We want to add a left hand to our range for people who have lost their fingers but still have a working wrist. It's a body-powered prosthetic hand with a thumb and four fingers, and no battery or motor. We'd sell about 150 a year through prosthetists, who scan the arm, fit the hand and look after it with hand tools. So every hand is sized to one wearer, there's no money for tooling, and the fitter must be able to set each digit's closing separately and replace a worn joint. I'd like it to cost us under 200 euros to make.

Wearers want to hold light things up to 0.5 kg in a wrap grip, say a 65 mm bottle, and to pinch a pen, a key or a card. The hand has to open by itself when they relax. They can bend the wrist about 35° forward and 30° back, with 3 N m at most. Elbow and shoulder are normal. Closing the empty hand should leave at least a third of their effort for gripping. A caught finger has to stay on at a 100 N pull, and survive 20 N pushing its tip backward.

Keep it under 300 g, and within 215 mm from the wrist axis to the straight middle fingertip. It's worn all day, mostly indoors, up to 40 °C, so it must be padded wherever it bears on the arm. The first wearer's forearm is 61 mm wide and 50 mm deep at 120 mm behind the wrist, and 51 mm wide at the wrist. The stump is about 49 by 35 mm just past the wrist and ends 70 mm beyond the wrist axis.

---

**What the wearer can give**

The wearer has 3 N m at the wrist and about 65° of travel. Out of that must come the closing of five digits, the return force that opens them again, and the grip.

A shoulder harness would give more travel. It also needs a sheathed cable past the elbow and a second set of straps to fit, and both count against 300 g and 200 euros. The wrist is enough if the cords cross it at the right height, so the wrist drives the hand. A gauntlet on the forearm anchors five cords, which run over the back of the wrist to the fingertips. Bending the wrist forward lengthens their path and closes the hand.

**How high the cords cross the wrist**

The middle finger needs about 19 mm of cord: 10.3 at the knuckle, 4.7 at the middle joint and 3.9 at the end joint. At 15 mm above the wrist axis, even 65° would draw only 1.13 × 15 = 17 mm. At 30 mm there is cord to spare, but 3 N m then pulls with only 100 N.

The cords leave the palm's rim 21.3 to 23.7 mm above the axis. A travel of 54°, from 24° back to 30° forward, draws 19 to 21 mm, and 3 N m gives about 3/0.023 = 130 N across the five cords. Fully forward their lever falls to about 18 mm, and 3 N m less the wrist links' 0.3 gives 2.7/0.018 = 150 N.

**Fourteen joints without pins**

Pinned joints with return springs would take 28 small pieces. One flat strip of polyurethane rubber, 95 Shore A, does both jobs, so there are 14 strips in three patterns. Moulded strips would need a mould for every hand size. Laser-cut ones need only a new file.

A knuckle strip is 11.5 × 2 mm with 11 mm free. At a modulus of 60 MPa its rate is 60 × (11.5 × 2³/12)/11 = 42 N mm per radian. The two slots that hold it slope toward the pad and keep it arched by 60°. That preload opens the hand: 31 N mm with the hand open, against about 7 from the finger's weight.

At full wrist bend the middle knuckle's strip is bent by 121°, which takes 42 × 2.11 = 89 N mm. The cord's lever is then 8.3 mm, so it needs 10.7 N. Allowing for friction I take 12 N a cord, or 5 × 12 × 0.023 = 1.4 N m for the empty hand.

The other finger joints take a shorter strip, 10 × 2 mm with 8 mm free and arched by 36°. Above each hinge a narrow seam shuts to stop backward bending. Below it a wedge is cut away for closing.

**Keeping a caught finger on**

A tab squeezed into its slot would rely on friction. These slide in freely and are glued. The slot's roof steps up over the tab's outer half, so the glue there and in the tab's two eyes sets as a plug too high for the throat. A knuckle tab has about 196 mm² of glued face and edge, and at 2 MPa that holds 390 N. A finger strip's tab holds 270 N.

Pushing the middle fingertip back with 20 N, about 80 mm from the knuckle, levers on the seam 8.8 mm above the hinge. That pulls the strip with 20 × 80/8.8 = 180 N. The web stretches and the finger gives way.

**A thumb that curls before it swings**

One cord serves both thumb joints, so their stiffness decides the order. The base takes a 13 × 3 mm strip at about 170 N mm per radian, and the end a knuckle strip at 42. The end curls first, and the thumb meets the index's flank with the wrist about 20° forward. This is a key pinch. A pinch on the fingertips would need the thumb to swing much further on the same 19 mm of cord.

**Stump, palm and fingers in 215 mm**

The socket ends 72 mm beyond the wrist axis, and the knuckles follow at 90 to 110 mm. The middle knuckle lies 105 mm from the axis and its finger is 89 mm long, so the straight hand measures at most 194 mm.

The cords run in 3 mm channels through the palm's back wall, over the socket. Between the fingers the palm runs forward in prows, which keep the flexible knuckles from twisting.

**The wrist and the skin**

The stump fills the wrist, so no axle can cross it. Two rubber links carry the palm, one each side, with webs 3 mm thick and 6 mm wide. The cords press each with up to 150/2 = 75 N, or 75/18 = 4.2 MPa; the webs would sway over at about 170 N. Their round ends sit in keyholes that are blind outside and open to the inside, so shape carries the load.

A 2 mm polyurethane sheet, 70 Shore A, lines the gauntlet. Its perforated band crosses the wrist between cords and skin. A 2 mm felt cup, steamed over a cast of the stump, pads the socket from 15 mm ahead of the axis. A 50 mm hook-and-loop strap holds the gauntlet well behind the wrist, where the cords' pull tends to lift it. Bare tape would press on the underside of the forearm with up to 3/0.0855 = 35 N, so a 2 mm felt pad, 50 mm wide and about 60 mm long, is glued to its inside.

**Setting five cords with a screwdriver**

A single yoke would be simpler, but the fitter couldn't set each digit. So each cord ends at its own square slider in the gauntlet's block, moved 5.5 mm either way by a bought 3.5 × 25 mm wood screw. The cord's pull seats the screw's head, and thread friction holds the setting. The price is that a digit that stops first, with the others hardly bent, can load its cord with most of the 130 N, so cord, knots, slider and fingertip are to be tested before release at 3/0.0213 = 141 N, the whole effort on one of the lowest cords.

**Made for one wearer at a time**

At 150 a year, all of different size, the rigid pieces are printed. Nylon powder would be tougher and stand more heat, but the cost aim settles on PLA filament, which should be stiff enough at 40 °C. The palm stands on its rim, so its channels run upright and the socket opens to the bed. Digit segments are printed upright, and sliders lying, with the pull along the layers.

**Building and repair**

1. Glue the liner into the gauntlet, then fit sliders and screws.
2. Glue the felt cup into the palm, and build the digits outward: one tab of a strip first, then the next segment.
3. Hold the palm to the gauntlet and press the wrist links outward into both keyholes, with contact glue.
4. Thread the cords from the fingertips, tie them to the sliders with the hand open, and even them up with the screws.
5. Glue the felt pad to the strap and thread the strap on the arm.

A worn wrist link is prised out from inside. A worn digit strip is cut through and its tabs are drilled out, which is slow but needs only hand tools.

**Against the brief**

- 0.5 kg in a wrap grip: missed palm down and on thin handles, otherwise to be tested. I estimate 30 N on a 65 mm bottle, which at a friction of 0.35 bears 10 N against 4.9. It may settle 10 to 18 mm first, and palm down it would swing out. A smooth 20 mm handle falls short, at under 300 g. Before release the digits' pads and the palm need a rubber facing with a friction above 0.35 × 500/300 = 0.58, which costs some weight and closing room. The model doesn't have this facing: its thickness has to be worked out against the room that the fingers need to close. The thin handle and the hold palm down have then to be proved with 0.5 kg, or the fingers' reach reworked.
- Pen, key and card: to be tested, at an estimated 1 to 4 N. Bent much past 20° forward, the index rolls a pen out. The levers of thumb and index must be reworked so that it stays in.
- Opens by itself: to be tested. If the strips take a quarter of their bend as set, a knuckle keeps only 9 N mm against 7, and the rubber facing's weight adds to the 7, so it must be on for the test. The cords' drag adds too, so the knuckle strips' arch and thickness have to be worked out anew with both.
- A third of the effort left: met on paper. The cords take 1.4 N m. The two wrist links, with 4 mm free, are straight with the wrist 12° back, and bending them by 42° takes 2 × 60 × (6 × 3³/12)/4 × 0.73 = 300 N mm. That leaves 1.3 of 3 N m.
- Wrist travel: met, 30° of 35° forward and 24° of 30° back.
- 100 N pull and 20 N backward: to be tested on a sample joint, since glue strength is an estimate.
- Under 300 g: estimated at 252 g without the rubber facing, to be weighed with it.
- 215 mm: met, at most 194.
- First wearer's sizes: met, with 65 mm inside the liner for the forearm's 61, 52 for the wrist's 51, and a cup of 50 × 36 mm for the stump's 49 × 35.
- Padding: met, by liner and felt at the rigid pieces, and by the strap's felt pad under the forearm; the socket's bare first 13 mm stand about 2 mm clear.
- Separate setting: met, by 5.5 mm either way on each cord.
- Joint replacement: to be tried on a sample, since drilling out a tab may spoil its slot.
- 40 °C and all-day wear: to be tested under load, for creep in the PLA, set in the strips and cracks in the wrist links, whose faces strain by 1.5 × 0.73/4 = 27 % at each full bend. PLA softens near 60 °C, so a hot car can ruin the hand. The buyer has yet to say whether a warning will do or nylon is needed.
- 200 euros: not costed. Printed PLA, cut sheet and stock screws serve it, but it has to be costed before release, with the rubber facing.

design.py (build123d, millimetres) builds the pieces and their assembly, and ends with product, the parts list, where each made piece names the folder of its shop programs. Its other words: bodies: what moves as one, the first standing still; joins: how the copies of a body hold; joints: a tree, each at 0 in the pose drawn; after: joints that move first; holds_by: the pair that keeps a setting, or hand, or load; stops: copies that meet at the end of a range; couples: gears, screws, belts and cables; springs: their two ends; cables: drawn only; order: each copy with the way it comes from, and how far; show: about six seconds of the product at work; stands: false if it is held, hung or bolted down; mounted: what a wall, door or bench holds; prop: only held or worked on; flexes: a piece that bends as the hinge; in_place: wound, tied or threaded where it sits; yearly: how many are made in a year; spec: the ratings, loads, sizes and flows of such a product; drives: what moves each axis; tools: tool points with their payload. Part 1 of 2:

FILE: design.py
"""Body-powered prosthetic hand, left: a printed palm and five digits on elastic links, closed by five cords when the wrist bends.

The hand's frame has its origin on the wrist axis, X toward the fingers, Z out of the back of the hand and the thumb toward -Y.
"""
import functools
import math
from collections import namedtuple

from build123d import *


WRIST_HEIGHT = 41
# The palm is shaped 12 degrees back, so the wearer goes from 24 back to 30 forward.
WRIST_RANGE = (-12, 42)  # the hand is open at -12; it can go on to -50 with slack cords

# Gauntlet
GAUNTLET_REAR = -134.5
BRIDGE_FRONT = -110
PLATE = 2.5
LINER = 2
BRIDGE_Z = 21  # underside of the plate
ARM_Y = 28.2  # inside of the plate, at the wrist axis
ARM_TAPER = 3
ARM_HALF = 9
SHOULDER_R = 15
HEEL_R = 24.5
THROAT_R = 13
EDGE_R = 1
SLOT_W, SLOT_R = 3, 1.2
STRAP_SLOT = (-112, -59)
FRONT_SLOT = (-48.5, -20)
BOSS_X = -9
BOSS_R, BOSS_TOP_R, BOSS_H, BOSS_EDGE_R = 9.2, 8, 5.8, 1.2
BOSS_FLAT_R, BOSS_ROOT_R = 0.8, 1
NOSE_ANGLE, NOSE_R = 50, 4  # the rim would meet the bosses only at this angle, so the wrist ends on what the hand holds
WRIST_GAP = 4
RIM_X = WRIST_GAP / 2

# Tensioner
BLOCK_W = 42
BLOCK_TOP = 31.5
BLOCK_R, BLOCK_EDGE_R, BLOCK_STEP = 2.5, 0.8, 0.2
BLOCK_FOOT_R, BLOCK_FOOT_SINK = 4, 1.2  # the feet run out in the shoulders
BLOCK_WALL = 3
SCREW_PITCH = 8
SCREW_Z = 26.7
SCREW_D, SCREW_HEAD, SCREW_LENGTH, SCREW_LEAD = 3.5, 7, 25, 1.575  # countersunk wood screw 3.5 x 25
RECESS_W, RECESS_FLOOR, RECESS_DEPTH, RECESS_SLOT = 4.2, 1.2, 2, 0.9
RECESS_TICK_W, RECESS_TICK = 3.6, 0.3
SCREW_HOLE = 3.9
SCREW_PROUD = 0.4
PILOT_D = 3  # 0.85 of the screw, which forms its thread without splitting the slider
PILOT_DEPTH = 23
SLIDER = 6
SLIDER_LENGTH = 30
SLIDER_PLAY = 0.3
TAKE_UP = 5.5  # each way; the screw stays 11 to 22 deep in its slider
SLIDER_X = GAUNTLET_REAR + BLOCK_WALL + TAKE_UP
SLIDER_CHAMFER = 0.4
EYE_D = 2.2
EYE_FROM_END = 3.5

# The liner's band, which lies between the cords and the skin
BAND_X = -28.5
BAND_W = 16
BAND_HOLE_D = 4
BAND_HOLE_PITCH = 7
BAND_HOLE_TURNS = (28, 53, 78)  # up the shoulder
BAND_ROOT_R = 2.5
SEAM_X, SEAM_W = -54, 0.6
SEAMS = {1: -ARM_HALF - 1, -1: 5}  # side, and down to where: a closed ring can't be rolled, so one arm has a butt seam and the other a relief
LINK_WINDOW = 0.5  # room round a wrist link, which goes in and comes out past the liner

# Strap and forearm form
STRAP_W = 50
STRAP_T = 1.5
STRAP_FULLNESS = 2.5
STRAP_PAD = 2  # felt, between the tape and the forearm
STRAP_DEPTH = (31.6, 34.1)  # under the forearm and the pad, at its rear and front edges
# Degrees round the bowl under the forearm
STRAP_HUG = 35  # from an arm to where a folded end lies on the tape
STRAP_PAD_FROM = 25  # from either arm to the pad's end
STRAP_TAB = 145  # the short end: 55 mm of it lie on the tape, and are box-stitched to it
STRAP_LAP, STRAP_RAMP = 170, 25  # the long end climbs onto the short one and hooks over 65 mm
STRAP_PLAY = 0.05
FORM_ROWS = [  # x, half width, underside, top; the wrist is round about its axis
    (-122, 30.4, -30.5, 19), (-105, 29.8, -29, 19), (-87, 29, -27.6, 18.8), (-69, 28, -26.2, 18.2), (-51, 27, -24.5, 17.2), (-35, 26.2, -21.5, 16.8),
    (-21, 25.8, -17.5, 17.8), (-9, 25.6, -14.5, 18.4), (2, 25.6, -16.5, 18.4), (11, 22, -14.5, 15), (17, 12, -8, 9), (17.8, 2, -1.5, 1.5)]
FORM_FULLNESS = 2.3
STUMP_CUP_R, SOCK = 20, 0.3  # the stump turns on the wrist, and wears a thin sock

# Palm: the control net of its skin. Each row runs round the hand from the little finger's side over the back;
# the first is the rim, the middle ones take in the thumb's mound, the last lies beyond the knuckles.
PALM_NET = [
    [(2, 31.5, -4.5), (2, 32, 6), (2, 29, 16), (2, 21, 22), (2, 10.5, 26.5), (2, -1, 27), (2, -12, 26),
     (2, -21, 23), (2, -27, 17.5), (2, -31, 10.5), (2, -31.5, 2), (2, -31, -6), (2, -28.5, -11.5), (2, -24, -17),
     (2, -18, -20.5), (2, -11, -23), (2, -2, -23.5), (2, 9, -23.5), (2, 19.5, -20.5), (2, 27.5, -14)],
    [(7.5, 33, -5), (7.5, 33.5, 6.5), (7.5, 30, 16), (8, 21, 22), (8, 9.5, 26.5), (8.5, -3, 27), (8.5, -14, 25.5),
     (9.5, -23, 21), (11, -29, 14.5), (13, -32.5, 6), (13.5, -34.5, -3.5), (13.5, -37, -11), (17.5, -32.5, -14), (19, -27.5, -18),
     (17, -21, -19.5), (13.5, -13.5, -21.5), (10.5, -4, -24), (8.5, 7.5, -24), (7.5, 19.5, -21), (7, 28.5, -14.5)],
    [(13, 35, -4.5), (13, 35.5, 7), (13.5, 31.5, 16), (14, 21.5, 22.5), (14, 9, 26.5), (14.5, -4, 26.5), (15, -16, 24.5),
     (16.5, -26, 19.5), (19, -33, 12), (22.5, -38, 2), (25, -41, -9.5), (26.5, -44.5, -18.5), (32, -39, -21), (34, -31.5, -22),
     (30, -24.5, -20.5), (24, -17, -20), (18.5, -6.5, -23.5), (15, 6.5, -24.5), (13, 20, -21.5), (12.5, 30, -15)],
    [(18.5, 36.5, -4.5), (18.5, 37.5, 7.5), (19, 32.5, 16.5), (20, 22, 23), (20, 8.5, 27), (20.5, -5.5, 26.5), (21, -18, 24.5),
     (23, -28.5, 19), (26.5, -36, 10), (31.5, -43, -1), (36.5, -48, -14), (39, -51.5, -26.5), (45.5, -46.5, -28.5), (48, -36.5, -26.5),
     (41.5, -28, -21), (32, -20, -18.5), (25.5, -8, -22.5), (21, 6.5, -24.5), (19, 20.5, -22), (18, 31.5, -15)],
    [(24.5, 38.5, -4), (24.5, 39, 8), (25, 34, 17.5), (25.5, 22.5, 24), (26, 8.5, 27), (26, -6.5, 27), (26.5, -19.5, 24.5),
     (28.5, -29.5, 18.5), (32.5, -37, 8.5), (39, -46, -2.5), (47, -55, -14.5), (51.5, -60, -27), (58.5, -52.5, -31.5), (59.5, -40, -29),
     (49.5, -31, -20.5), (38, -21.5, -17), (31, -8.5, -21.5), (27.5, 7.5, -24), (25, 22.5, -21.5), (24, 33.5, -15)],
    [(30.5, 41, -3), (30, 41, 9), (30.5, 35, 18.5), (31.5, 23.5, 25), (32, 9, 27.5), (32, -6.5, 27.5), (32.5, -20, 25.5),
     (34, -29.5, 19), (37.5, -36, 8), (44.5, -46.5, -2), (54, -59, -10.5), (62.5, -65.5, -18.5), (68, -55.5, -24.5), (64.5, -41.5, -23.5),
     (52.5, -31.5, -17), (42.5, -21, -15.5), (37.5, -7, -20.5), (34, 10, -22.5), (31.5, 25.5, -20.5), (30.5, 36, -14)],
    [(36.5, 43, -1.5), (36, 42, 10.5), (36.5, 36, 19.5), (37, 25, 26), (38, 10.5, 28), (39, -5.5, 28), (39.5, -19.5, 26),
     (40.5, -28.5, 20), (43, -34, 9), (48, -42.5, -0.5), (56.5, -54, -6), (66, -59.5, -9.5), (67.5, -52, -12.5), (62, -40, -13),
     (54, -30, -12), (48, -18, -15), (44.5, -3, -19.5), (41.5, 14.5, -21), (39, 29.5, -18.5), (37.5, 39.5, -12)],
    [(43, 45, 1), (42, 43.5, 12), (42, 37, 21), (43.5, 26.5, 26.5), (45, 12.5, 28.5), (46.5, -3, 28.5), (47.5, -17, 27),
     (48.5, -27, 22.5), (50, -32, 12.5), (53, -37, 3), (58.5, -42, -2.5), (66.5, -45, -3.5), (64, -41.5, -3.5), (60, -34.5, -6),
     (57.5, -25.5, -9.5), (55.5, -13, -14.5), (52.5, 3, -17.5), (49.5, 20, -18), (47, 34.5, -16), (45, 43, -9.5)],
    [(50, 47, 4.5), (48.5, 44.5, 14.5), (49, 38, 22), (50.5, 28, 26.5), (53, 15, 28.5), (55, 0.5, 28.5), (57, -13.5, 27.5),
     (58, -24.5, 24.5), (60, -30.5, 17), (63, -33.5, 8.5), (68.5, -34.5, 3), (74, -33.5, 1.5), (70.5, -31, -0.5), (66.5, -27.5, -4),
     (65.5, -20, -7), (64, -7, -10), (61.5, 9.5, -12.5), (58.5, 26, -13.5), (55.5, 39.5, -12), (53, 46, -5.5)],
    [(58.5, 48.5, 9), (56.5, 45, 17.5), (57, 38.5, 23.5), (59.5, 29.5, 27), (62.5, 18, 29), (65.5, 4.5, 29.5), (68, -8.5, 29),
     (70, -20, 26.5), (72.5, -28, 21.5), (76.5, -32, 14.5), (81.5, -32.5, 7.5), (84.5, -30, 3), (81.5, -27, 0.5), (77.5, -23, -0.5),
     (75, -14.5, -0.5), (73, -1, -2), (70.5, 15.5, -5), (67.5, 32, -7.5), (64.5, 44, -7), (61.5, 49, -0.5)],
    [(68, 50.5, 14), (66.5, 45.5, 20.5), (67, 38, 25), (70.5, 31, 30), (74.5, 20.5, 30), (78, 8, 30.5), (80.5, -4.5, 31.5),
     (83, -15.5, 29), (86, -24.5, 26), (90, -30.5, 20.5), (93, -32, 13), (94, -28, 6.5), (92, -25.5, 3.5), (88.5, -20.5, 5.5),
     (85, -10.5, 8.5), (82.5, 4.5, 8), (79, 21.5, 5), (75.5, 35.5, 0.5), (73.5, 45.5, -0.5), (70.5, 50.5, 6)],
    [(81.5, 50.5, 17.5), (80.5, 43.5, 20.5), (81.5, 35, 21.5), (85, 30, 30), (89, 21.5, 30.5), (92, 10, 29.5), (95, -1.5, 33.5),
     (97, -12, 29), (100.5, -21.5, 30), (103.5, -29.5, 27.5), (105, -31.5, 18), (105, -27.5, 10), (103.5, -25, 7), (100.5, -19, 10),
     (96, -6.5, 14.5), (92, 10, 15), (88.5, 26.5, 12.5), (86, 37.5, 4.5), (84, 45, 3), (82.5, 49, 10.5)],
    [(99, 48, 18), (101, 40, 19.5), (103, 32, 19), (104, 28, 28), (105.5, 22, 30), (108.5, 10, 28), (111, 0, 32),
     (113.5, -10, 24.5), (115.5, -18, 28), (117, -24, 28), (118, -28, 20), (118, -28, 11.5), (117, -24, 7.5), (115, -16, 8.5),
     (111.5, -2, 11.5), (107, 16, 12.5), (103.5, 30, 10.5), (101, 40, 3), (99, 48, 2), (98.5, 50, 10.5)]]
SOCKET_ROWS = [  # x, y0, y1, z0, z1: it tapers with the stump
    (1, -27.5, 27.5, -20.8, 20.5), (13, -27, 27, -20.6, 20), (25, -25.5, 27, -20, 19.8), (37, -23, 27, -18, 19.6), (49, -20.5, 26.5, -14.5, 19.4),
    (60, -17.5, 25.5, -9.5, 18.5), (69, -10, 20, -3, 15), (72, 1, 9, 4, 8)]
SOCKET_FULLNESS = 2.3
SOCKET_LINER, SOCKET_LINER_X = 2, 15  # it begins beyond the wrist links
# For a wearer who takes a stump glove in place of the liner: grooves for its strip, and drill marks where binding posts of 5 mm pass the cords' channels with 1.5 of wall
GLOVE_CHANNELS, GLOVE_CHANNEL_D = [((16, -26.7, -1), (44, -21.8, -1)), ((16, 27, -1), (44, 26.5, -1))], 4
DIMPLES, DIMPLE_D = [(30, -16, 15.5), (26, 26, 6.5), (46, -20, 8.5), (50, 7, 19)], 3
CHANNELS = {  # from the rim through the back wall, over the socket
    "Thumb": [(2, -14.4, 21.3), (12, -16, 20.5), (24, -22, 18), (36, -30, 10), (46, -37, -3)],
    "Index": [(2, -7.2, 23.2), (20, -7.5, 21.9), (40, -10, 23.5), (60, -15, 23), (78, -21, 15)],
    "Middle": [(2, 0, 23.7), (20, 0, 22.4), (40, 0, 24), (60, 0, 25), (76, 0, 17.5)],
    "Ring": [(2, 7.2, 23.2), (20, 7.5, 21.9), (40, 12, 24), (58, 16, 25), (73, 19, 17.5)],
    "Little": [(2, 14.4, 21.3), (18, 16, 20), (36, 24, 21), (54, 33, 19), (68, 39, 7.5)]}
FINGER_LEAD, THUMB_LEAD = (-9, 0, -3), (-7, 0, -1.5)  # from a channel's mouth back under the link's pocket
PAD_LENGTH, PAD_H, PAD_Y, PAD_R = 14, 10, 34.4, 2.5
PAD_DEPTH, PAD_FLARE = 8, (5, 12)  # its foot spreads a little toward the palm and far toward the back
SLIT_FROM, SLIT_TO, SLIT_W = (27, -5, -22), (60.5, 0, -14), 4.5
CREASE_ROWS = [  # the crease under the thumb's mound: x, y, z of its floor, and how far its mouth leans from straight down
    (22, -32.5, -18.5, -15), (29.5, -30.5, -19.5, -5), (36.5, -29.5, -21, 15), (43, -29.5, -20.5, 30), (49.5, -30.5, -18.5, 40), (57, -31.5, -14, 40)]
CREASE_FLANK, CREASE_REACH = 70, 8
CHANNEL_D = 3
RIM_CHAMFER = 0.4  # where skin and cords rub
CORD_D = 1
CORD_KNOT, KNOT_TURNS = 7, 2  # ahead of the slider's eye, where the loop closes

# The digits' links are flat strips of polyurethane sheet, 95 Shore A (60 MPa): a free web, and a tab at each end. The two pockets
# of a joint slope toward the pad, and so hold the web arched by "bend" degrees. It presses with rate x (bend + the joint's angle),
# and the rates are 42, 50 and 170 N mm a radian. At full grip a knuckle's web is strained by about 20 %, a finger's by 17 %.
# Wide open a knuckle keeps 31 N mm, and 9 if it takes a quarter of its whole working bend as set, against 7 of the finger's weight;
# the other joints keep 22 and 6 against 2.
Link = namedtuple("Link", "width thick web tab bend key")
KNUCKLE_LINK, FINGER_LINK, THUMB_LINK = Link(11.5, 2, 11, 8, 60, 3), Link(10, 2, 8, 6.5, 36, 0.5), Link(13, 3, 10.5, 9, 18, 0.8)
LINK_TILTS = {("Thumb", 0): -8, ("Thumb", 1): 7, ("Little", 1): 14, ("Little", 2): 3}  # raise the far tab, to keep clear of skin, bore and next pocket
# A tab slides freely to the end of its slot, in two-part polyurethane glue. Over the tab's outer half the roof steps up, by "key" at the
# end; the glue there and in the tab's two eyes sets as one plug, too high for the slot's throat.
# At 2 MPa a knuckle's tab holds 390 N and a finger's 270. A finger that is forced back gives from about 20 N on its tip, as its
# knuckle's web stretches; folded back square it pulls on that with 300 N, and stays in.
TAB_EYE_D, TAB_EYE_FROM_END, TAB_CORNER_R = 2.5, 3.3, 1
KEY_STEP = 1.2
KEY_LEAN = 35  # at a finger segment's far end, where the step faces the printer's bed
LINK_PRESS = 0.9  # a link sits arched but is drawn flat, as cut, so it reaches this far into the lips and steps that bend it

# The wrist links, polyurethane of 95 Shore A (60 MPa). At 3 N m the cords press each with 65 to 75 N:
# 4 MPa and 0.3 mm of squash, and the web would sway over at 170 N.
WRIST_WEB, WRIST_LINK_W, WRIST_LINK_Y = 3, 6, 27
WRIST_FOOT_D, WRIST_KEY_D, WRIST_REACH = 10, 7, 8.5  # solid ends, which carry push and pull by their shape
WRIST_LEAD_IN = 0.5
GLUE_LINE = 0.15

# Digits. knuckle: middle of the first hinge; fan, droop, roll: how the first segment lies; bends: each segment against the one before;
# radii: at each joint and at the tip; levers: from each hinge to the cord; ratios: degrees of each joint for one of the wrist
Digit = namedtuple("Digit", "knuckle fan droop roll lengths bends radii levers ratios")
DIGITS = {
    "Thumb": Digit((62.5, -53.3, -19.5), -1, 17, 108, (29.5, 24.5), (42, -8), (10.3, 9.3, 8.2), (9.8, 8.5), (0.13, 1.42)),
    "Index": Digit((110, -19.5, 19), 9, 13, 0, (32, 22.5, 23.5), (10, 42, 23), (10.2, 9.4, 8.6, 8), (8.4, 6.4, 5.2), (1.3, 0.75, 0.55)),
    "Middle": Digit((102.5, 1.5, 22.5), 5, 9, -3, (39, 25, 25), (10, 41, 18), (9.8, 9.2, 8.7, 8.2), (7, 5.2, 5), (1.45, 0.9, 0.8)),
    "Ring": Digit((97.5, 21.5, 21.5), 5, 5, -6, (37.5, 23.5, 24.5), (10, 42, 17), (9.4, 9, 8.5, 8), (7, 5.2, 5), (1.45, 0.9, 0.8)),
    "Little": Digit((90, 40.5, 12.5), 4, 8, -13, (26, 18, 20.5), (10, 37, 15), (8.8, 8.3, 7.7, 7.2), (6.5, 5.2, 5), (1.3, 0.95, 0.8))}
FINGERS = ("Index", "Middle", "Ring", "Little")
FINGER_RANGES = ((-18, 65), (-14, 65), (-14, 55))
THUMB_RANGES = ((-9, 55), (-18, 60))
BREADTH = 0.98  # width to thickness
SWELL, ARCH = 0.3, 0.5  # of a segment, halfway between its joints
TIP_SWELL, TIP_DOME = 0.4, 1.15  # the dome's length to its radius
TIP_LIFT = 1.5  # the tip curls toward the nail
FINGER_RISE, THUMB_RISE = 1, 2  # of the hinges, above the middle of the section
FINGER_FULLNESS, THUMB_FULLNESS = 2.4, 2.2
CORD_HOLE_D = 2.5
BORE_SAG = 0.9  # it passes under the pockets, and a taut cord still runs straight through
KNOT_D, KNOT_DEPTH, KNOT_COVER = 3.6, 3.5, 3.2  # the knot's room lies low, clear of the link's pocket
LANE_PLAY = 0.4  # beside a finger, where the next knuckle stands further out
SCOOP_W, SCOOP_BACK, SCOOP_STEP = 14.6, 42, 0.5
CHEEK_BACK, TONGUE_PLAY = 17, 0.3
PROW_FORE, PROW_R = 45, 10  # between the fingers the cheeks run on past the hinge, and keep the tongues from twisting at every angle
OUTER_CHEEKS = {"Index": (-1, 7), "Little": (1, 4.5)}  # side, and how far under the hinge it ends before it gets thinner than two beads
THUMB_BACK, WEB_DEPTH, WEB_R = 33, 10, 8
PAD_HOLES, PAD_GROOVE = (9.5, 3.5), 1.6  # from the fingertip; between them the cord lies sunk in the pad
LOOP_BACK, FINGER_LOOP_DEPTH, THUMB_LOOP_DEPTH = 2.5, 3, 5  # where the far hole meets the cord's bore


def tan(degrees):
    return math.tan(math.radians(degrees))


def oval(turn, fullness):
    """A point of the unit section: 2 is a circle, more is squarer."""
    c, s = math.cos(turn), math.sin(turn)
    r = (abs(c) ** fullness + abs(s) ** fullness) ** (-1 / fullness)
    return r * c, r * s


def ring(points):
    """A smooth closed section through points."""
    return Wire([Edge.make_spline([Vector(p) for p in points], periodic=True, parameters=list(range(len(points) + 1)))])


def oval_section(place, half_w, z0, z1, fullness, count=20):
    """A section across the X axis of place."""
    spots = [oval(2 * math.pi * (k / count - 0.25), fullness) for k in range(count)]
    return Face(ring([(place * Pos(0, u * half_w, (z0 + z1) / 2 + v * (z1 - z0) / 2)).position for u, v in spots]))


def rod(start, end, d, past=0):
    """A round tool from start to end, running past both."""
    way = (Vector(end) - Vector(start)).normalized()
    return Solid.make_cylinder(d / 2, (Vector(end) - Vector(start)).length + 2 * past, Plane(Vector(start) - way * past, z_dir=way))


def across(sketch, y0, y1):
    """A sketch in XZ as a tool from y0 to y1."""
    return Solid.extrude((Plane.XZ.offset(-y0) * sketch).face(), (0, y1 - y0, 0))


def faired(rows, steps):
    """Rows along the cubic B-spline that the given rows control, from the first to the last."""
    rows = [[2 * a - b for a, b in zip(*rows[:2])], *rows, [2 * b - a for a, b in zip(*rows[-2:])]]
    out = []
    for i in range(steps * (len(rows) - 3) + 1):
        k = min(i // steps, len(rows) - 4)
        t = i / steps - k
        shares = ((1 - t) ** 3, 3 * t**3 - 6 * t * t + 4, 3 * t * (1 + t - t * t) + 1, t**3)
        out.append(tuple(sum(v * share for v, share in zip(values, shares)) / 6 for values in zip(*rows[k : k + 4])))
    return out


DOME = [(math.sin(math.radians(a)), math.cos(math.radians(a))) for a in range(0, 85, 12)]  # along, across


# ---------------------------------------------------------------- joints of the digits

def joint_range(name, k):
    return (THUMB_RANGES if name == "Thumb" else FINGER_RANGES)[k]


def hinge_rise(name):
    return THUMB_RISE if name == "Thumb" else FINGER_RISE


def joint_place(name, k):
    """Joint k of a digit in the hand's frame: Y is its axis, X runs midway between the two segments."""
    d = DIGITS[name]
    place = Pos(d.knuckle) * Rot(0, 0, d.fan) * Rot(0, d.droop, 0) * Rot(d.roll, 0, 0) * Rot(0, -d.bends[0] / 2, 0)
    for before in range(k):
        place = place * next_joint(name, before)
    return place


def next_joint(name, k):
    d = DIGITS[name]
    return Rot(0, d.bends[k] / 2, 0) * Pos(d.lengths[k], 0, 0) * Rot(0, d.bends[k + 1] / 2, 0)


def wedge_angles(name, k):
    """How far the faces under a joint lean back and forward; together they are its closing travel."""
    closing = joint_range(name, k)[1]
    back = closing / 2 if k else THUMB_BACK if name == "Thumb" else SCOOP_BACK
    return back, closing - back


def seam_half(name, k):
    """Half the seam over a joint, which shuts at the end of its opening travel."""
    return (DIGITS[name].radii[k] - hinge_rise(name)) * tan(-joint_range(name, k)[0] / 2)


def gap_sketch(seam, back, fore=None, reach=30):
    """The seam and the wedge of a joint. Without fore, all that lies ahead goes too."""
    ahead = [(seam, reach), (seam, -seam / tan(fore)), (reach * tan(fore), -reach)] if fore else [(reach, reach), (reach, -reach)]
    with BuildSketch() as gap:
        Polygon((-seam, reach), (-seam, -seam / tan(back)), (-reach * tan(back), -reach), *ahead[::-1], align=None)
    return gap.sketch


def link_of(name, k):
    """The thumb's end joint takes a knuckle link. It curls ahead of the stiff base, and so meets the index when that has come round."""
    return (THUMB_LINK, KNUCKLE_LINK)[k] if name == "Thumb" else FINGER_LINK if k else KNUCKLE_LINK


def tab_root(link):
    """Where the arched web runs into the +X tab; X points along the tab. The web's ends lie level with the hinge, about which it then rolls."""
    return Pos(link.web / math.radians(link.bend) * math.sin(math.radians(link.bend / 2)), 0, 0) * Rot(0, link.bend / 2, 0)


def link_tilt(name, k):
    return Rot(0, -LINK_TILTS.get((name, k), 0), 0)


def lip_radius(name, k):
    """A pocket's floor falls away from the tab's root no faster than the web may bend."""
    link, (opening, closing) = link_of(name, k), joint_range(name, k)
    return link.web / math.radians(link.bend + closing - opening) - link.thick / 2 - GLUE_LINE


def link_pocket(name, k, side):
    """The blind slot for the tab ahead of a joint (1) or behind it (-1), with the room for the glue's key and that for the web."""
    link, root = link_of(name, k), tab_root(link_of(name, k))
    half, end = link.thick / 2 + GLUE_LINE, link.tab + GLUE_LINE
    step, stop, up = Vector(link.tab / 2, half), Vector(end, half), Vector(0, 1).rotate(Axis.Z, link.bend / 2)
    lean = KEY_LEAN if link is FINGER_LINK and side < 0 else 0
    with BuildSketch() as pocket:
        with BuildLine():
            slot = Polyline((-link.web, half), step, step + up.rotate(Axis.Z, -lean) * KEY_STEP, stop + up * link.key, stop, (end, -half), (0, -half))
            lip = JernArc(slot @ 1, (-1, 0), lip_radius(name, k), 90)
            Polyline(lip @ 1, (-link.web, (lip @ 1).Y), slot @ 0)
        make_face()
    return link_tilt(name, k) * Rot(0, 0, 0 if side > 0 else 180) * root * across(pocket.sketch, -link.width / 2 - GLUE_LINE, link.width / 2 + GLUE_LINE)


def link_place(name, k):
    """A link lies across the crests of its two pockets' lips."""
    link, r = link_of(name, k), lip_radius(name, k)
    crest = (tab_root(link) * Pos(0, 0, -link.thick / 2 - GLUE_LINE - r)).position.Z + r
    return joint_place(name, k) * link_tilt(name, k) * Pos(0, 0, crest + link.thick / 2 - LINK_PRESS)


def cord_mouth(name, k, side):
    """Where the cord leaves the wedge's face behind (-1) or ahead (1) of a joint, in that joint's frame."""
    reach = DIGITS[name].levers[k] / math.cos(math.radians(joint_range(name, k)[1] / 2))
    return Vector(0, 0, -reach).rotate(Axis.Y, -side * wedge_angles(name, k)[side > 0])


def bore_path(name, k):
    """The cord's way through segment k, from the wedge at its root to the next."""
    start, end = cord_mouth(name, k, 1), (next_joint(name, k) * Pos(cord_mouth(name, k + 1, -1))).position
    return Edge.make_three_point_arc(start, (start + end) / 2 - (0, 0, BORE_SAG), end)


def bore(name, k, past=4.5):
    arc = bore_path(name, k)
    path = Edge.make_three_point_arc(arc @ 0 - arc % 0 * past, arc @ 0.5, arc @ 1 + arc % 1 * past)
    return Solid.sweep(Face(Wire.make_circle(CORD_HOLE_D / 2, Plane(path @ 0, z_dir=path % 0))), Wire([path]))


def tip_cord(name):
    """The corners of the cord's loop in a fingertip: the bend inside, and the mouths of the far and the near hole in the pad."""
    d = DIGITS[name]
    along, length, r = Rot(0, d.bends[-1] / 2, 0), d.lengths[-1], d.radii[-1]
    rises = [max(1 - x / (TIP_DOME * r), 0) for x in PAD_HOLES]
    near, far = ((length - x, TIP_LIFT * a * a - hinge_rise(name) - r * math.sqrt(1 - a * a)) for x, a in zip(PAD_HOLES, rises))
    depth = THUMB_LOOP_DEPTH if name == "Thumb" else FINGER_LOOP_DEPTH
    return [(along * Pos(x, 0, z)).position for x, z in ((far[0] - LOOP_BACK, -depth), far, near)]


def tip_loop(name):
    """Points and directions of the cord in a fingertip: out at the far hole, along the pad's groove, in at the near hole and back toward its knot."""
    root, (bend, far, near) = cord_mouth(name, len(DIGITS[name].lengths) - 1, 1), tip_cord(name)
    up, out, over, back = ((b - a).normalized() for a, b in ((root, bend), (bend, far), (far, near), (near, (root + bend) / 2)))
    return [(root, up), (bend - up * CORD_D, up), (bend + out * CORD_D, out), (far + (over - out) * CORD_D / 2, out + over),
            ((far + near) / 2, over), (near + (back - over) * CORD_D / 2, over + back), (near + back * CORD_HOLE_D, back)]


def prow_sketch(radius, fore):
    """A sector under a knuckle's hinge, from behind its wedge to fore degrees ahead of straight down."""
    with BuildSketch() as prow:
        with BuildLine():
            rim = CenterArc((0, 0), radius, -90 - SCOOP_BACK, SCOOP_BACK + fore)
            Polyline(rim @ 1, (0, 0), rim @ 0)
        make_face()
    return prow.sketch


def lane_half(name):
    return DIGITS[name].radii[0] + LANE_PLAY


def has_prow(name, side):
    return name not in OUTER_CHEEKS or OUTER_CHEEKS[name][0] != side


def tongue_relief(name, side):
    """What a finger's root gives up on one side to the palm's cheek, and to its prow: a flat that runs out at 45 degrees."""
    half, closing = SCOOP_W / 2 - TONGUE_PLAY, joint_range(name, 0)[1]
    tools = [across(gap_sketch(seam_half(name, 0), CHEEK_BACK, closing - CHEEK_BACK), side * half, side * SCOOP_W)]
    if has_prow(name, side):
        with BuildPart() as scallop:
            for out in (0, lane_half(name) - half):
                with BuildSketch(Plane.XZ.offset(-side * (half + out))):
                    add(prow_sketch(PROW_R + TONGUE_PLAY + out, PROW_FORE + closing))
            loft()
        tools.append(scallop.part)
    return tools


def digit_section(name, place, r, rise=0):
    middle = rise - hinge_rise(name)
    return oval_section(place, r * BREADTH, middle - r, middle + r, THUMB_FULLNESS if name == "Thumb" else FINGER_FULLNESS)


def digit_segment(name, k):
    """Segment k of a digit, in the frame of the joint at its root."""
    d = DIGITS[name]
    is_tip, along, length = k == len(d.lengths) - 1, Rot(0, d.bends[k] / 2, 0), d.lengths[k]
    r0, r1 = d.radii[k : k + 2]
    if is_tip:
        dome, count = TIP_DOME * r1, 6
        sections = [digit_section(name, along * Pos((length - dome) * t, 0, 0) * Rot(0, -d.bends[k] / 2 * (1 - t) ** 2, 0), r0 + (r1 - r0) * t + 4 * TIP_SWELL * t * (1 - t)) for t in (i / count for i in range(count))]
        sections += [digit_section(name, along * Pos(length - dome * (1 - a), 0, 0), r1 * b, TIP_LIFT * a * a) for a, b in DOME]
    else:
        sections = [digit_section(name, Location(), r0), digit_section(name, along * Pos(length / 2, 0, 0), (r0 + r1) / 2 + SWELL, ARCH), digit_section(name, next_joint(name, k), r1)]
    root_mouth = cord_mouth(name, k, 1)
    with BuildPart() as segment:
        loft(sections)
        add(across(gap_sketch(seam_half(name, k), *wedge_angles(name, k)), -20, 20), mode=Mode.SUBTRACT)
        if k == 0 and name != "Thumb":  # a tongue that swings between the cheeks of the palm's scoop
            for tool in tongue_relief(name, 1) + tongue_relief(name, -1):
                add(tool, mode=Mode.SUBTRACT)
        add(link_pocket(name, k, 1), mode=Mode.SUBTRACT)
        if is_tip:
            bend, far, near = tip_cord(name)
            add(rod(root_mouth, bend, CORD_HOLE_D, past=1.2), mode=Mode.SUBTRACT)
            depth = r0 + hinge_rise(name) - KNOT_COVER
            knot, inward = root_mouth * (depth / -root_mouth.Z), (bend - root_mouth).normalized()
            add(rod(knot - inward * KNOT_D, knot + inward * KNOT_DEPTH, KNOT_D), mode=Mode.SUBTRACT)
            add(rod(bend, far * 2 - bend, CORD_HOLE_D - 0.1, past=0.8), mode=Mode.SUBTRACT)
            add(rod(near * 2 - (root_mouth + bend) / 2, (root_mouth + bend) / 2, CORD_HOLE_D - 0.2), mode=Mode.SUBTRACT)
            sink = Vector(0, 1, 0).cross(near - far).normalized() * PAD_GROOVE / 2
            add(Solid.extrude(Face(Wire.make_polygon([p - (0, PAD_GROOVE / 2, 0) for p in (far + sink, near + sink, near - sink * 3, far - sink * 3)])), (0, PAD_GROOVE, 0)), mode=Mode.SUBTRACT)
        else:
            end = next_joint(name, k)
            add(end * across(gap_sketch(seam_half(name, k + 1), *wedge_angles(name, k + 1)), -20, 20), mode=Mode.SUBTRACT)
            add(end * link_pocket(name, k + 1, -1), mode=Mode.SUBTRACT)
            add(bore(name, k), mode=Mode.SUBTRACT)
    return segment.part


def make_thumb_base():
    return digit_segment("Thumb", 0)


def make_thumb_tip():
    return digit_segment("Thumb", 1)


def make_index_base():
    return digit_segment("Index", 0)


def make_index_mid():
    return digit_segment("Index", 1)


def make_index_tip():
    return digit_segment("Index", 2)


def make_middle_base():
    return digit_segment("Middle", 0)


def make_middle_mid():
    return digit_segment("Middle", 1)


def make_middle_tip():
    return digit_segment("Middle", 2)


def make_ring_base():
    return digit_segment("Ring", 0)


def make_ring_mid():
    return digit_segment("Ring", 1)


def make_ring_tip():
    return digit_segment("Ring", 2)


def make_little_base():
    return digit_segment("Little", 0)


def make_little_mid():
    return digit_segment("Little", 1)


def make_little_tip():
    return digit_segment("Little", 2)


# ---------------------------------------------------------------- palm

@functools.cache
def palm_skin():
    """The palm's outer body, lofted through sections of its control net."""
    rows = zip(*(faired(column, 3) for column in zip(*PALM_NET)))
    rows = [[Vector(p) for p in row] for row in rows]
    return Solid.make_loft([ring([(row[j - 1] + row[j] * 4 + row[(j + 1) % len(row)]) / 6 for j in range(len(row))]) for row in rows])


def socket(inset=0):
    """The room for the stump, or a body that lies so far inside it."""
    rows, sections = faired(SOCKET_ROWS, 3), []
    for k, (x, *sides) in enumerate(rows):
        before, after = rows[max(k - 1, 0)], rows[min(k + 1, len(rows) - 1)]
        lean = math.atan2(sum(abs(b - a) for a, b in zip(before[1:], after[1:])) / 4, after[0] - before[0])
        y0, y1, z0, z1 = (v + way * inset * math.cos(lean) for v, way in zip(sides, (1, -1, 1, -1)))
        sections.append(oval_section(Pos(x - inset * math.sin(lean), (y0 + y1) / 2, 0), (y1 - y0) / 2, z0, z1, SOCKET_FULLNESS).outer_wire())
    return Solid.make_loft(sections)


def channel_path(name):
    """A cord's way through the palm, from the rim to the wedge under its digit's first joint."""
    mouth, place = cord_mouth(name, 0, -1), joint_place(name, 0)
    lead = Vector(THUMB_LEAD if name == "Thumb" else FINGER_LEAD)
    return [Vector(p) for p in faired(CHANNELS[name] + [tuple((place * Pos(p)).position) for p in (mouth + lead, mouth)], 2)]


def channel(name):
    points = channel_path(name)
    path = Edge.make_spline([points[0] - (points[1] - points[0]).normalized() * 2, *points[1:-1], points[-1] + (points[-1] - points[-2]).normalized() * 3])
    return Solid.sweep(Face(Wire.make_circle(CHANNEL_D / 2, Plane(path @ 0, z_dir=path % 0))), Wire([path]))


def thumb_seat():
    """What is cut off the mound: the seam, and a wedge that runs out into the web."""
    seam, reach = seam_half("Thumb", 0), 22
    with BuildSketch() as seat:
        with BuildLine():
            face = Polyline((reach, reach), (-seam, reach), (-seam, -seam / tan(THUMB_BACK)), (-WEB_DEPTH * tan(THUMB_BACK), -WEB_DEPTH))
            web = JernArc(face @ 1, face % 1, WEB_R, 75)
            Polyline(web @ 1, web @ 1 + web % 1 * reach, (reach, reach))
        make_face()
    return across(seat.sketch, -reach, reach)


def crease():
    """A shallow notch that runs out at both ends."""
    mouth = [Vector(0, 0, -CREASE_REACH).rotate(Axis.X, turn) for turn in (-CREASE_FLANK, 0, CREASE_FLANK)]
    section = Wire.make_polygon([(0, 0, 0), *mouth])
    return Solid.make_loft([Pos(x, y, z) * Rot(lean, 0, 0) * section for x, y, z, lean in CREASE_ROWS])


def wrist_pad(side):
    """The swelling that holds a wrist link."""
    with BuildPart() as pad:
        for y, under, over in ((PAD_Y, 0, 0), (PAD_Y - PAD_DEPTH, *PAD_FLARE)):
            height = PAD_H + under + over
            with BuildSketch(Plane.XZ.offset(-side * y)):
                with BuildLine():
                    x, z0, z1 = RIM_X + PAD_LENGTH - PAD_H / 2, -PAD_H / 2 - under, PAD_H / 2 + over
                    Polyline((x, z0), (RIM_X, z0), (RIM_X, z1), (x, z1))
                    ThreePointArc((x, z1), (x + height / 2, (z0 + z1) / 2), (x, z0))
                make_face()
        loft()
        outer = pad.faces().filter_by(Plane.XZ).sort_by(Axis.Y)[-1 if side > 0 else 0]
        fillet(outer.edges().sort_by(Axis.X)[1:], PAD_R)
    return pad.part


def wrist_link_sketch(play=0):
    """A round foot for the gauntlet's boss, the web, and a round key for the palm."""
    with BuildSketch() as link:
        with Locations((BOSS_X, 0)):
            Circle(WRIST_FOOT_D / 2 + play)
            Rectangle(WRIST_REACH - BOSS_X, WRIST_WEB + 2 * play, align=(Align.MIN, Align.CENTER))
        with Locations((WRIST_REACH, 0)):
            Circle(WRIST_KEY_D / 2 + play)
    return link.sketch


def wrist_pocket(mouth_y):
    """The keyhole for the +Y wrist link: blind outside, open to the inside, and with a lead-in at the wall that lies at mouth_y."""
    with BuildPart() as pocket:
        for y, flare in ((mouth_y - 4 * WRIST_LEAD_IN, WRIST_LEAD_IN), (mouth_y, WRIST_LEAD_IN), (mouth_y + WRIST_LEAD_IN, 0), (WRIST_LINK_Y + WRIST_LINK_W + GLUE_LINE, 0)):
            with BuildSketch(Plane.XZ.offset(-y)):
                add(wrist_link_sketch(GLUE_LINE + flare))
        loft(ruled=True)
    return pocket.part


def make_palm():
    slit_way = Vector(SLIT_TO) - Vector(SLIT_FROM)
    slit_plane = Plane((Vector(SLIT_FROM) + Vector(SLIT_TO)) / 2, x_dir=slit_way, z_dir=slit_way.cross(Vector(0, 1, 0.2)))
    keyhole = wrist_pocket(SOCKET_ROWS[0][2])
    with BuildPart() as palm:
        add(palm_skin())
        add(crease(), mode=Mode.SUBTRACT)
        add([wrist_pad(1), wrist_pad(-1)])
        add(socket(), mode=Mode.SUBTRACT)
        chamfer(palm.faces().filter_by(Plane.YZ).sort_by(SortBy.AREA)[-1].inner_wires().edges(), RIM_CHAMFER)
        add([rod(*ends, GLOVE_CHANNEL_D) for ends in GLOVE_CHANNELS], mode=Mode.SUBTRACT)
        with Locations(DIMPLES):
            Sphere(DIMPLE_D / 2, mode=Mode.SUBTRACT)
        add(joint_place("Thumb", 0) * thumb_seat(), mode=Mode.SUBTRACT)
        for name in FINGERS:
            place, seam = joint_place(name, 0), seam_half(name, 0)
            lane = across(gap_sketch(seam, CHEEK_BACK), -lane_half(name) * (1 if has_prow(name, -1) else 2), 2 * lane_half(name))
            prows = across(prow_sketch(PROW_R, PROW_FORE), *(side * SCOOP_W * has_prow(name, side) for side in (-1, 1)))
            add(place * lane.cut(prows), mode=Mode.SUBTRACT)
            scoop = gap_sketch(seam - SCOOP_STEP, SCOOP_BACK, reach=20)
            add(place * across(scoop, -SCOOP_W / 2, SCOOP_W / 2), mode=Mode.SUBTRACT)
            if name in OUTER_CHEEKS:
                side, depth = OUTER_CHEEKS[name]
                add(place * across(scoop, 0, side * SCOOP_W).split(Plane.XY.offset(-depth), Keep.BOTTOM), mode=Mode.SUBTRACT)
        for name in DIGITS:
            add(joint_place(name, 0) * link_pocket(name, 0, -1), mode=Mode.SUBTRACT)
            add(channel(name), mode=Mode.SUBTRACT)
        with Locations([Plane(points[0], x_dir=(0, 1, 0), z_dir=(-1, 0, 0)) for points in CHANNELS.values()]):
            CounterSinkHole(CORD_D / 2, CHANNEL_D / 2 + RIM_CHAMFER, CHANNEL_D, 90)
        add([keyhole, keyhole.mirror(Plane.XZ)], mode=Mode.SUBTRACT)
        with BuildSketch(slit_plane):  # the slit where the socket comes through the skin
            with BuildLine():
                ends = (-slit_way.length / 2, 0), (slit_way.length / 2, 0)
                for side in (1, -1):
                    ThreePointArc(ends[0], (0, side * SLIT_W / 2), ends[1])
            make_face()
        extrude(amount=9, both=True, mode=Mode.SUBTRACT)
    return palm.part


def beyond(x):
    """A tool for all that lies ahead of x."""
    return Solid.make_box(100, 100, 100, Plane((x, -50, -50)))


def make_socket_liner():
    """A padded cup, shaped over the stump and stuck into the socket. The stump bears on it 20 to 65 from the wrist axis."""
    outside, inside, reach = socket(GLUE_LINE), socket(GLUE_LINE + SOCKET_LINER), beyond(SOCKET_LINER_X)
    with BuildPart() as liner:
        add(outside)
        add(inside, mode=Mode.SUBTRACT)
        add(reach, mode=Mode.INTERSECT)
    return liner.part


def make_stump_form():
    """The copy of the wearer's stump. It is a piece of its own, so that it turns with the palm as the wearer's does"""
    inside, reach = socket(GLUE_LINE + SOCKET_LINER + SOCK), beyond(SOCKET_LINER_X)
    with BuildPart() as stump:
        add(inside)
        add(reach, mode=Mode.INTERSECT)
        Cylinder(STUMP_CUP_R, 2 * PAD_Y, rotation=(90, 0, 0), mode=Mode.SUBTRACT)
    return stump.part


# ---------------------------------------------------------------- elastic links

def digit_link(link):
    """Alike at both ends and on both faces, so it goes in any way round."""
    with BuildPart() as strip:
        with BuildSketch():
            RectangleRounded(link.web + 2 * link.tab, link.width, TAB_CORNER_R)
            with GridLocations(link.web + 2 * (link.tab - TAB_EYE_FROM_END), (link.width + TAB_EYE_D) / 3, 2, 2):
                Circle(TAB_EYE_D / 2, mode=Mode.SUBTRACT)
        extrude(amount=link.thick / 2, both=True)
    return strip.part


def make_knuckle_link():
    return digit_link(KNUCKLE_LINK)


def make_finger_link():
    return digit_link(FINGER_LINK)


def make_thumb_link():
    return digit_link(THUMB_LINK)


def make_wrist_link():
    with BuildPart() as link:
        with BuildSketch():
            add(wrist_link_sketch())
        extrude(amount=WRIST_LINK_W / 2, both=True)
    return link.part


# ---------------------------------------------------------------- gauntlet

def arm_y(x):
    """The inside of the gauntlet's plate, at x."""
    return ARM_Y - x * tan(ARM_TAPER)


def side_outline():
    """The plate seen from the side: the bridge, its heel, and an arm with two strap slots."""
    rear, front = GAUNTLET_REAR + BLOCK_STEP, BRIDGE_FRONT - BLOCK_STEP
    with BuildSketch() as side:
        Polygon((rear, -ARM_HALF), (BOSS_X, -ARM_HALF), (BOSS_X, ARM_HALF), (front, ARM_HALF), (front, BLOCK_TOP), (rear, BLOCK_TOP), align=None)
        fillet(side.vertices().sort_by_distance((rear, -ARM_HALF))[0], HEEL_R)
        fillet(side.vertices().sort_by_distance((front, ARM_HALF))[0], THROAT_R)
        for x0, x1 in (STRAP_SLOT, FRONT_SLOT):
            with Locations(((x0 + x1) / 2, 0)):
                RectangleRounded(x1 - x0, SLOT_W, SLOT_R, mode=Mode.SUBTRACT)
    return side.sketch


ARM = Pos(0, ARM_Y, 0) * Rot(0, 0, -ARM_TAPER)  # the +Y arm's inside face, at the wrist axis


def shoulder_line(out=0):
    """The section of the face between plate and liner, or one further out: flat on top, round over the shoulder, and down the arm."""
    with BuildLine(Plane.YZ) as section:
        FilletPolyline((-BLOCK_W, BRIDGE_Z + out), (out, BRIDGE_Z + out), (out, -BRIDGE_Z), radius=SHOULDER_R + out)
    return section.wire()


def half_plate():
    """One side of the gauntlet's plate, with its outer edges rounded."""
    inner, outer = shoulder_line(), shoulder_line(PLATE)
    section = Face(Wire([*inner.edges(), *outer.edges(), *(Edge.make_line(inner @ t, outer @ t) for t in (0, 1))]))
    along = (GAUNTLET_REAR - ARM_HALF, 0, 0)
    outside = ARM * Shell.extrude(outer, along)
    with BuildPart() as plate:
        add(ARM * Solid.extrude(section, along))
        add(across(side_outline(), 0, BLOCK_W), mode=Mode.INTERSECT)
        rim = [e for e in plate.edges() if max(outside.distance_to(e @ t) for t in (0, 0.5, 1)) < 0.01 and e.center().Y > 1]
        fillet([e for e in rim if min(abs((e @ 0.5).Z - z) for z in (BRIDGE_Z - SHOULDER_R, BRIDGE_Z + PLATE)) > 0.01 or abs((e % 0.5).X) < 0.5], EDGE_R)
    return plate.part


def liner_face():
    """The +Y half of the liner's outer face."""
    sheet = ARM * Pos(ARM_HALF, 0, 0) * Shell.extrude(shoulder_line(), (GAUNTLET_REAR - 2 * ARM_HALF, 0, 0))
    return Shell(sheet.intersect(across(liner_outline(), 0, BLOCK_W)).faces().sort_by(Axis.Z))


def slider_y(name):
    return (list(DIGITS).index(name) - 2) * SCREW_PITCH


def nose_sketch():
    """The room that the palm's rim leaves to an arm's end as it swings: a flat, and a flank above and below it."""
    flat, reach = RIM_X / tan(NOSE_ANGLE / 2), 4 * BOSS_R
    flank = [(-RIM_X, flat), (-RIM_X - reach, flat + reach / tan(NOSE_ANGLE))]
    with BuildSketch() as nose:
        Polygon(flank + [(x, -z) for x, z in flank[::-1]], align=None)
        fillet(nose.vertices().group_by(Axis.X)[-1], NOSE_R)
    return nose.sketch


def arm_end(r):
    """The round end of an arm, with its nose toward the palm."""
    nose = nose_sketch()
    with BuildSketch() as end:
        with Locations((BOSS_X, 0)):
            Circle(r)
        add(nose, mode=Mode.INTERSECT)
    return end.sketch


def boss():
    """The blind cap over a wrist link's foot."""
    nose = Pos(-BOSS_X, 0, 0) * across(nose_sketch(), -1, 2 * BOSS_H)
    with BuildPart() as cap:
        with BuildSketch() as profile:
            Polygon((0, 0), (BOSS_R, 0), (BOSS_R, PLATE), (BOSS_TOP_R, BOSS_H), (0, BOSS_H), align=None)
            fillet(profile.vertices().sort_by_distance((BOSS_TOP_R, BOSS_H))[0], BOSS_EDGE_R)
        revolve(axis=Axis.Y)
        add(nose, mode=Mode.INTERSECT)
        fillet([e for e in cap.edges() if min((e @ t).Y for t in (0, 1)) > PLATE / 2 and nose.shell().distance_to(e @ 0.5) < 0.01], BOSS_FLAT_R)
    return Pos(BOSS_X, arm_y(BOSS_X), 0) * Rot(0, 0, -ARM_TAPER) * cap.part


def block_section():
    """The tensioner block seen from the rear, with a round foot on each shoulder."""
    half, foot_z = BLOCK_W / 2, BRIDGE_Z + PLATE - BLOCK_FOOT_SINK
    with BuildSketch() as block:
        with BuildLine():
            side = FilletPolyline((0, BLOCK_TOP), (half, BLOCK_TOP), (half, foot_z + BLOCK_FOOT_R), radius=BLOCK_R)
            foot = RadiusArc(side @ 1, (half + BLOCK_FOOT_R, foot_z), -BLOCK_FOOT_R)
            Polyline(foot @ 1, (half + BLOCK_FOOT_R, BRIDGE_Z + 0.5), (half - BLOCK_R, BRIDGE_Z + 0.5), (half - BLOCK_R, BRIDGE_Z), (0, BRIDGE_Z))
            mirror(about=Plane.YZ)
        make_face()
    return block.sketch


def block():
    """The tensioner block, with its end faces rounded into its top and flanks."""
    with BuildPart() as body:
        with BuildSketch(Plane.YZ.offset(GAUNTLET_REAR)):
            add(block_section())
        extrude(amount=BRIDGE_FRONT - GAUNTLET_REAR)
        ends = body.faces().filter_by(Plane.YZ).edges()
        fillet([e for e in ends if e.center().Z > BRIDGE_Z + PLATE - BLOCK_FOOT_SINK], BLOCK_EDGE_R)
    return body.part

def make_gauntlet():
    keyhole, tensioner = wrist_pocket(arm_y(BOSS_X)), block()
    with BuildPart() as gauntlet:
        add(half_plate())
        add(boss())
        fillet(gauntlet.edges().filter_by(GeomType.CIRCLE).sort_by_distance((ARM * Pos(BOSS_X - BOSS_R, PLATE, 0)).position)[0], BOSS_ROOT_R)
        add(keyhole, mode=Mode.SUBTRACT)
        mirror(about=Plane.XZ)
        add(tensioner)
        with BuildSketch(Plane.YZ.offset(GAUNTLET_REAR + BLOCK_WALL)):
            with Locations([(slider_y(name), SCREW_Z) for name in DIGITS]):
                Rectangle(SLIDER + 2 * SLIDER_PLAY, SLIDER + 2 * SLIDER_PLAY)
        extrude(amount=BRIDGE_FRONT - GAUNTLET_REAR, mode=Mode.SUBTRACT)
        with Locations([Plane((GAUNTLET_REAR, slider_y(name), SCREW_Z), z_dir=(-1, 0, 0)) for name in DIGITS]):
            CounterSinkHole(SCREW_HOLE / 2, SCREW_HEAD / 2 - SCREW_PROUD, BLOCK_WALL + 1, 90)
    return gauntlet.part


def liner_outline():
    """The plate's outline with the band, and a window for the wrist link."""
    with BuildSketch() as outline:
        add([side_outline(), arm_end(ARM_HALF)])
        with Locations((BAND_X, ARM_HALF)):
            Rectangle(BAND_W, BRIDGE_Z, align=(Align.CENTER, Align.MIN))
        fillet([v for v in outline.vertices() if abs(v.Y - ARM_HALF) < 0.1 and abs(abs(v.X - BAND_X) - BAND_W / 2) < 0.1], BAND_ROOT_R)
        add(wrist_link_sketch(LINK_WINDOW), mode=Mode.SUBTRACT)
    return outline.sketch


def band_holes():
    """Each hole in the +Y half of the band: its middle on the outer face, and the way out."""
    outs = [Vector(0, 1, 0).rotate(Axis.X, turn) for turn in BAND_HOLE_TURNS]
    return [(Vector(x, arm_y(x) - SHOULDER_R, BRIDGE_Z - SHOULDER_R) + out * SHOULDER_R, out) for x in (BAND_X - BAND_HOLE_PITCH / 2, BAND_X + BAND_HOLE_PITCH / 2) for out in outs]


def make_liner():
    """One soft sheet lines the gauntlet and spans the wrist under the cords."""
    face = liner_face()
    half = Solid.thicken(face, -LINER * math.copysign(1, face.faces().sort_by(Axis.Z)[-1].normal_at().Z))
    with BuildPart() as liner:
        add(half)
        add([rod(middle, middle - out * LINER, BAND_HOLE_D, past=1) for middle, out in band_holes()], mode=Mode.SUBTRACT)
        mirror(about=Plane.XZ)
        with Locations([(SEAM_X, side * arm_y(SEAM_X), z) for side, z in SEAMS.items()]):
            Box(SEAM_W, BRIDGE_Z, BRIDGE_Z, align=(Align.CENTER, Align.CENTER, Align.MIN), mode=Mode.SUBTRACT)
    return liner.part


def make_slider():
    """A square nut, along X from its rear face, with an eye for the cord."""
    with BuildPart() as slider:
        with BuildSketch(Plane.YZ):
            Rectangle(SLIDER, SLIDER)
        extrude(amount=SLIDER_LENGTH)
        chamfer(slider.edges(), SLIDER_CHAMFER)
        with Locations(Plane((0, 0, 0), z_dir=(-1, 0, 0))):
            CounterSinkHole(PILOT_D / 2, SCREW_D / 2, PILOT_DEPTH, 90)
        with Locations([Plane((SLIDER_LENGTH - EYE_FROM_END, 0, side * SLIDER / 2), z_dir=(0, 0, side)) for side in (1, -1)]):
            CounterSinkHole(EYE_D / 2, EYE_D / 2 + SLIDER_CHAMFER, SLIDER / 2, 90)
    return slider.part


def make_screw():
    r, head = SCREW_D / 2, SCREW_HEAD / 2
    with BuildPart() as screw:
        with BuildSketch(Plane.XZ):
            Polygon((0, 0), (0, -SCREW_LENGTH), (0.15, -SCREW_LENGTH), (r, 1.2 * SCREW_D - SCREW_LENGTH), (r, r - head), (head, 0), align=None)
        revolve()
        for turn in range(0, 180, 45):  # cross recess, with ticks between its wings
            width, slot = (RECESS_TICK_W, RECESS_TICK) if turn % 90 else (RECESS_W, RECESS_SLOT)
            with BuildSketch(Plane.XZ.rotated((0, 0, turn))):
                Polygon((-width / 2, 0), (-RECESS_FLOOR / 2, -RECESS_DEPTH), (RECESS_FLOOR / 2, -RECESS_DEPTH), (width / 2, 0), align=None)
            extrude(amount=slot / 2, both=True, mode=Mode.SUBTRACT)
    return screw.part


def strap_section(x, depth):
    """The tape's edge at x: a short end folded round the little finger's arm and sewn down, under the forearm, round the other arm, and back over both."""
    step = STRAP_T + STRAP_PLAY
    inner, outer = arm_y(x) - LINER - STRAP_T / 2 - STRAP_PLAY, arm_y(x) + PLATE + STRAP_T / 2 + STRAP_PLAY
    slot_z, corner, sag = (STRAP_T - SLOT_W) / 2 + STRAP_PLAY, STRAP_T / 2 + 2 * STRAP_PLAY, depth - ARM_HALF + STRAP_T / 2

    def bowl(half, deep):
        def spot(turn):
            u, v = oval(math.radians(turn), STRAP_FULLNESS)
            return Vector(u * half(turn), -ARM_HALF - v * deep(turn))
        return spot

    def run(spot, start, end, count):
        turns = [start + (end - start) * k / count for k in range(count + 1)]
        return [(spot(t), (spot(t + 0.01 * (end - start) / 90) - spot(t - 0.01 * (end - start) / 90)).normalized()) for t in turns]

    def wrap(y0, y1):
        """Up one side of an arm's lower rail, through the slot and down the other side."""
        way = Vector(math.copysign(1, y1 - y0), 0)
        up, z = Vector(0, 1), slot_z - corner
        a, b = Vector(y0, z) + way * corner, Vector(y1, z) - way * corner
        bend = lambda centre, p, q: [(centre + p * corner, q), (centre + (p + q).normalized() * corner, (q - p).normalized()), (centre + q * corner, -p)]
        first, second = bend(a, -way, up), bend(b, up, way)
        return [[(Vector(y0, -ARM_HALF), up), first[0]], first, [first[-1], second[0]], second, [second[-1], (Vector(y1, -ARM_HALF), -up)]]

    ease = lambda share: math.sin(min(max(share, 0), 1) * math.pi / 2) ** 2
    hug = lambda turn: outer + (inner + step - outer) * ease(abs(turn) / STRAP_HUG)
    lift = lambda turn: (step + STRAP_PLAY) * ease((turn + STRAP_TAB - 180) / STRAP_RAMP + 1)
    runs = [run(bowl(lambda t: hug(180 - t), lambda t: sag + step), 180 - STRAP_TAB, 180, STRAP_TAB // 5), *wrap(-outer, -inner),
            run(bowl(lambda t: inner, lambda t: sag), 180, 0, 36), *wrap(inner, outer),
            run(bowl(lambda t: hug(min(t, 180 - t)) + lift(t), lambda t: sag + step + lift(t)), 0, STRAP_LAP, STRAP_LAP // 5)]
    edges, ends = [], []
    for side in (1, -1):
        lines = [[Vector(x, side * t.Y * STRAP_T / 2 - p.X, p.Y + side * t.X * STRAP_T / 2) for p, t in r] for r in runs]
        for before, line in zip(lines, lines[1:]):
            line[0] = before[-1]
        edges += [Edge.make_line(*p) if len(p) == 2 else Edge.make_three_point_arc(*p) if len(p) == 3 else Edge.make_spline(p, parameters=list(range(len(p)))) for p in lines]
        ends.append((lines[0][0], lines[-1][-1]))
    return Face(Wire(edges + [Edge.make_line(*pair) for pair in zip(*ends)]))


def make_strap():
    middle = sum(STRAP_SLOT) / 2
    sections = [strap_section(middle + side * STRAP_W / 2, depth) for side, depth in zip((-1, 1), STRAP_DEPTH)]
    with BuildPart() as strap:
        loft(sections, ruled=True)
    return strap.part


def strap_pad_section(x, depth):
    """The pad's edge at x: felt of even thickness along the inside of the tape."""
    half, sag = arm_y(x) - LINER - STRAP_T / 2 - STRAP_PLAY, depth - ARM_HALF + STRAP_T / 2

    def tape(turn):
        u, v = oval(math.radians(turn), STRAP_FULLNESS)
        return Vector(x, u * half, -ARM_HALF - v * sag)

    turns, face = range(STRAP_PAD_FROM, 181 - STRAP_PAD_FROM, 5), STRAP_T / 2 + STRAP_PLAY
    inward = [(tape(t + 0.01) - tape(t - 0.01)).normalized().cross(Vector(1, 0, 0)) for t in turns]
    under, over = ([tape(t) + n * inset for t, n in zip(turns, inward)] for inset in (face, face + STRAP_PAD))
    lower, upper = (Edge.make_spline(p, parameters=list(range(len(p)))) for p in (under, over))
    return Face(Wire([lower, Edge.make_line(under[-1], over[-1]), upper, Edge.make_line(over[0], under[0])]))


def make_strap_pad():
    """A strip of felt, glued to the tape where it bears under the forearm."""
    middle = sum(STRAP_SLOT) / 2
    sections = [strap_pad_section(middle + side * STRAP_W / 2, depth) for side, depth in zip((-1, 1), STRAP_DEPTH)]
    with BuildPart() as pad:
        loft(sections, ruled=True)
    return pad.part


def make_forearm_form():
    sections = [oval_section(Pos(x, 0, 0), half, z0, z1, FORM_FULLNESS) for x, half, z0, z1 in faired(FORM_ROWS, 2)]
    with BuildPart() as form:
        loft(sections)
    return form.part


# ---------------------------------------------------------------- the product

HAND = Pos(0, 0, WRIST_HEIGHT)


def segment_names(name):
    return [f"{name} {part}" for part in (("base", "tip") if name == "Thumb" else ("base", "mid", "tip"))]


def parent(name, k):
    return segment_names(name)[k - 1] if k else "Palm"


def link_copy(name, k):
    if name == "Thumb":
        return ("Thumb link-1", "Knuckle link-5")[k]
    n = FINGERS.index(name)
    return f"Finger link-{2 * n + k}" if k else f"Knuckle link-{n + 1}"


def joint_name(name, k):
    return f"{name} {(('base', 'end') if name == 'Thumb' else ('knuckle', 'mid', 'end'))[k]} joint".lower()


def spot(place, point=(0, 0, 0)):
    return [round(v, 2) for v in (HAND * place * Pos(point)).position]


def way(place, direction):
    return [round(v, 4) for v in (place * Pos(Vector(direction).normalized())).position - place.position]
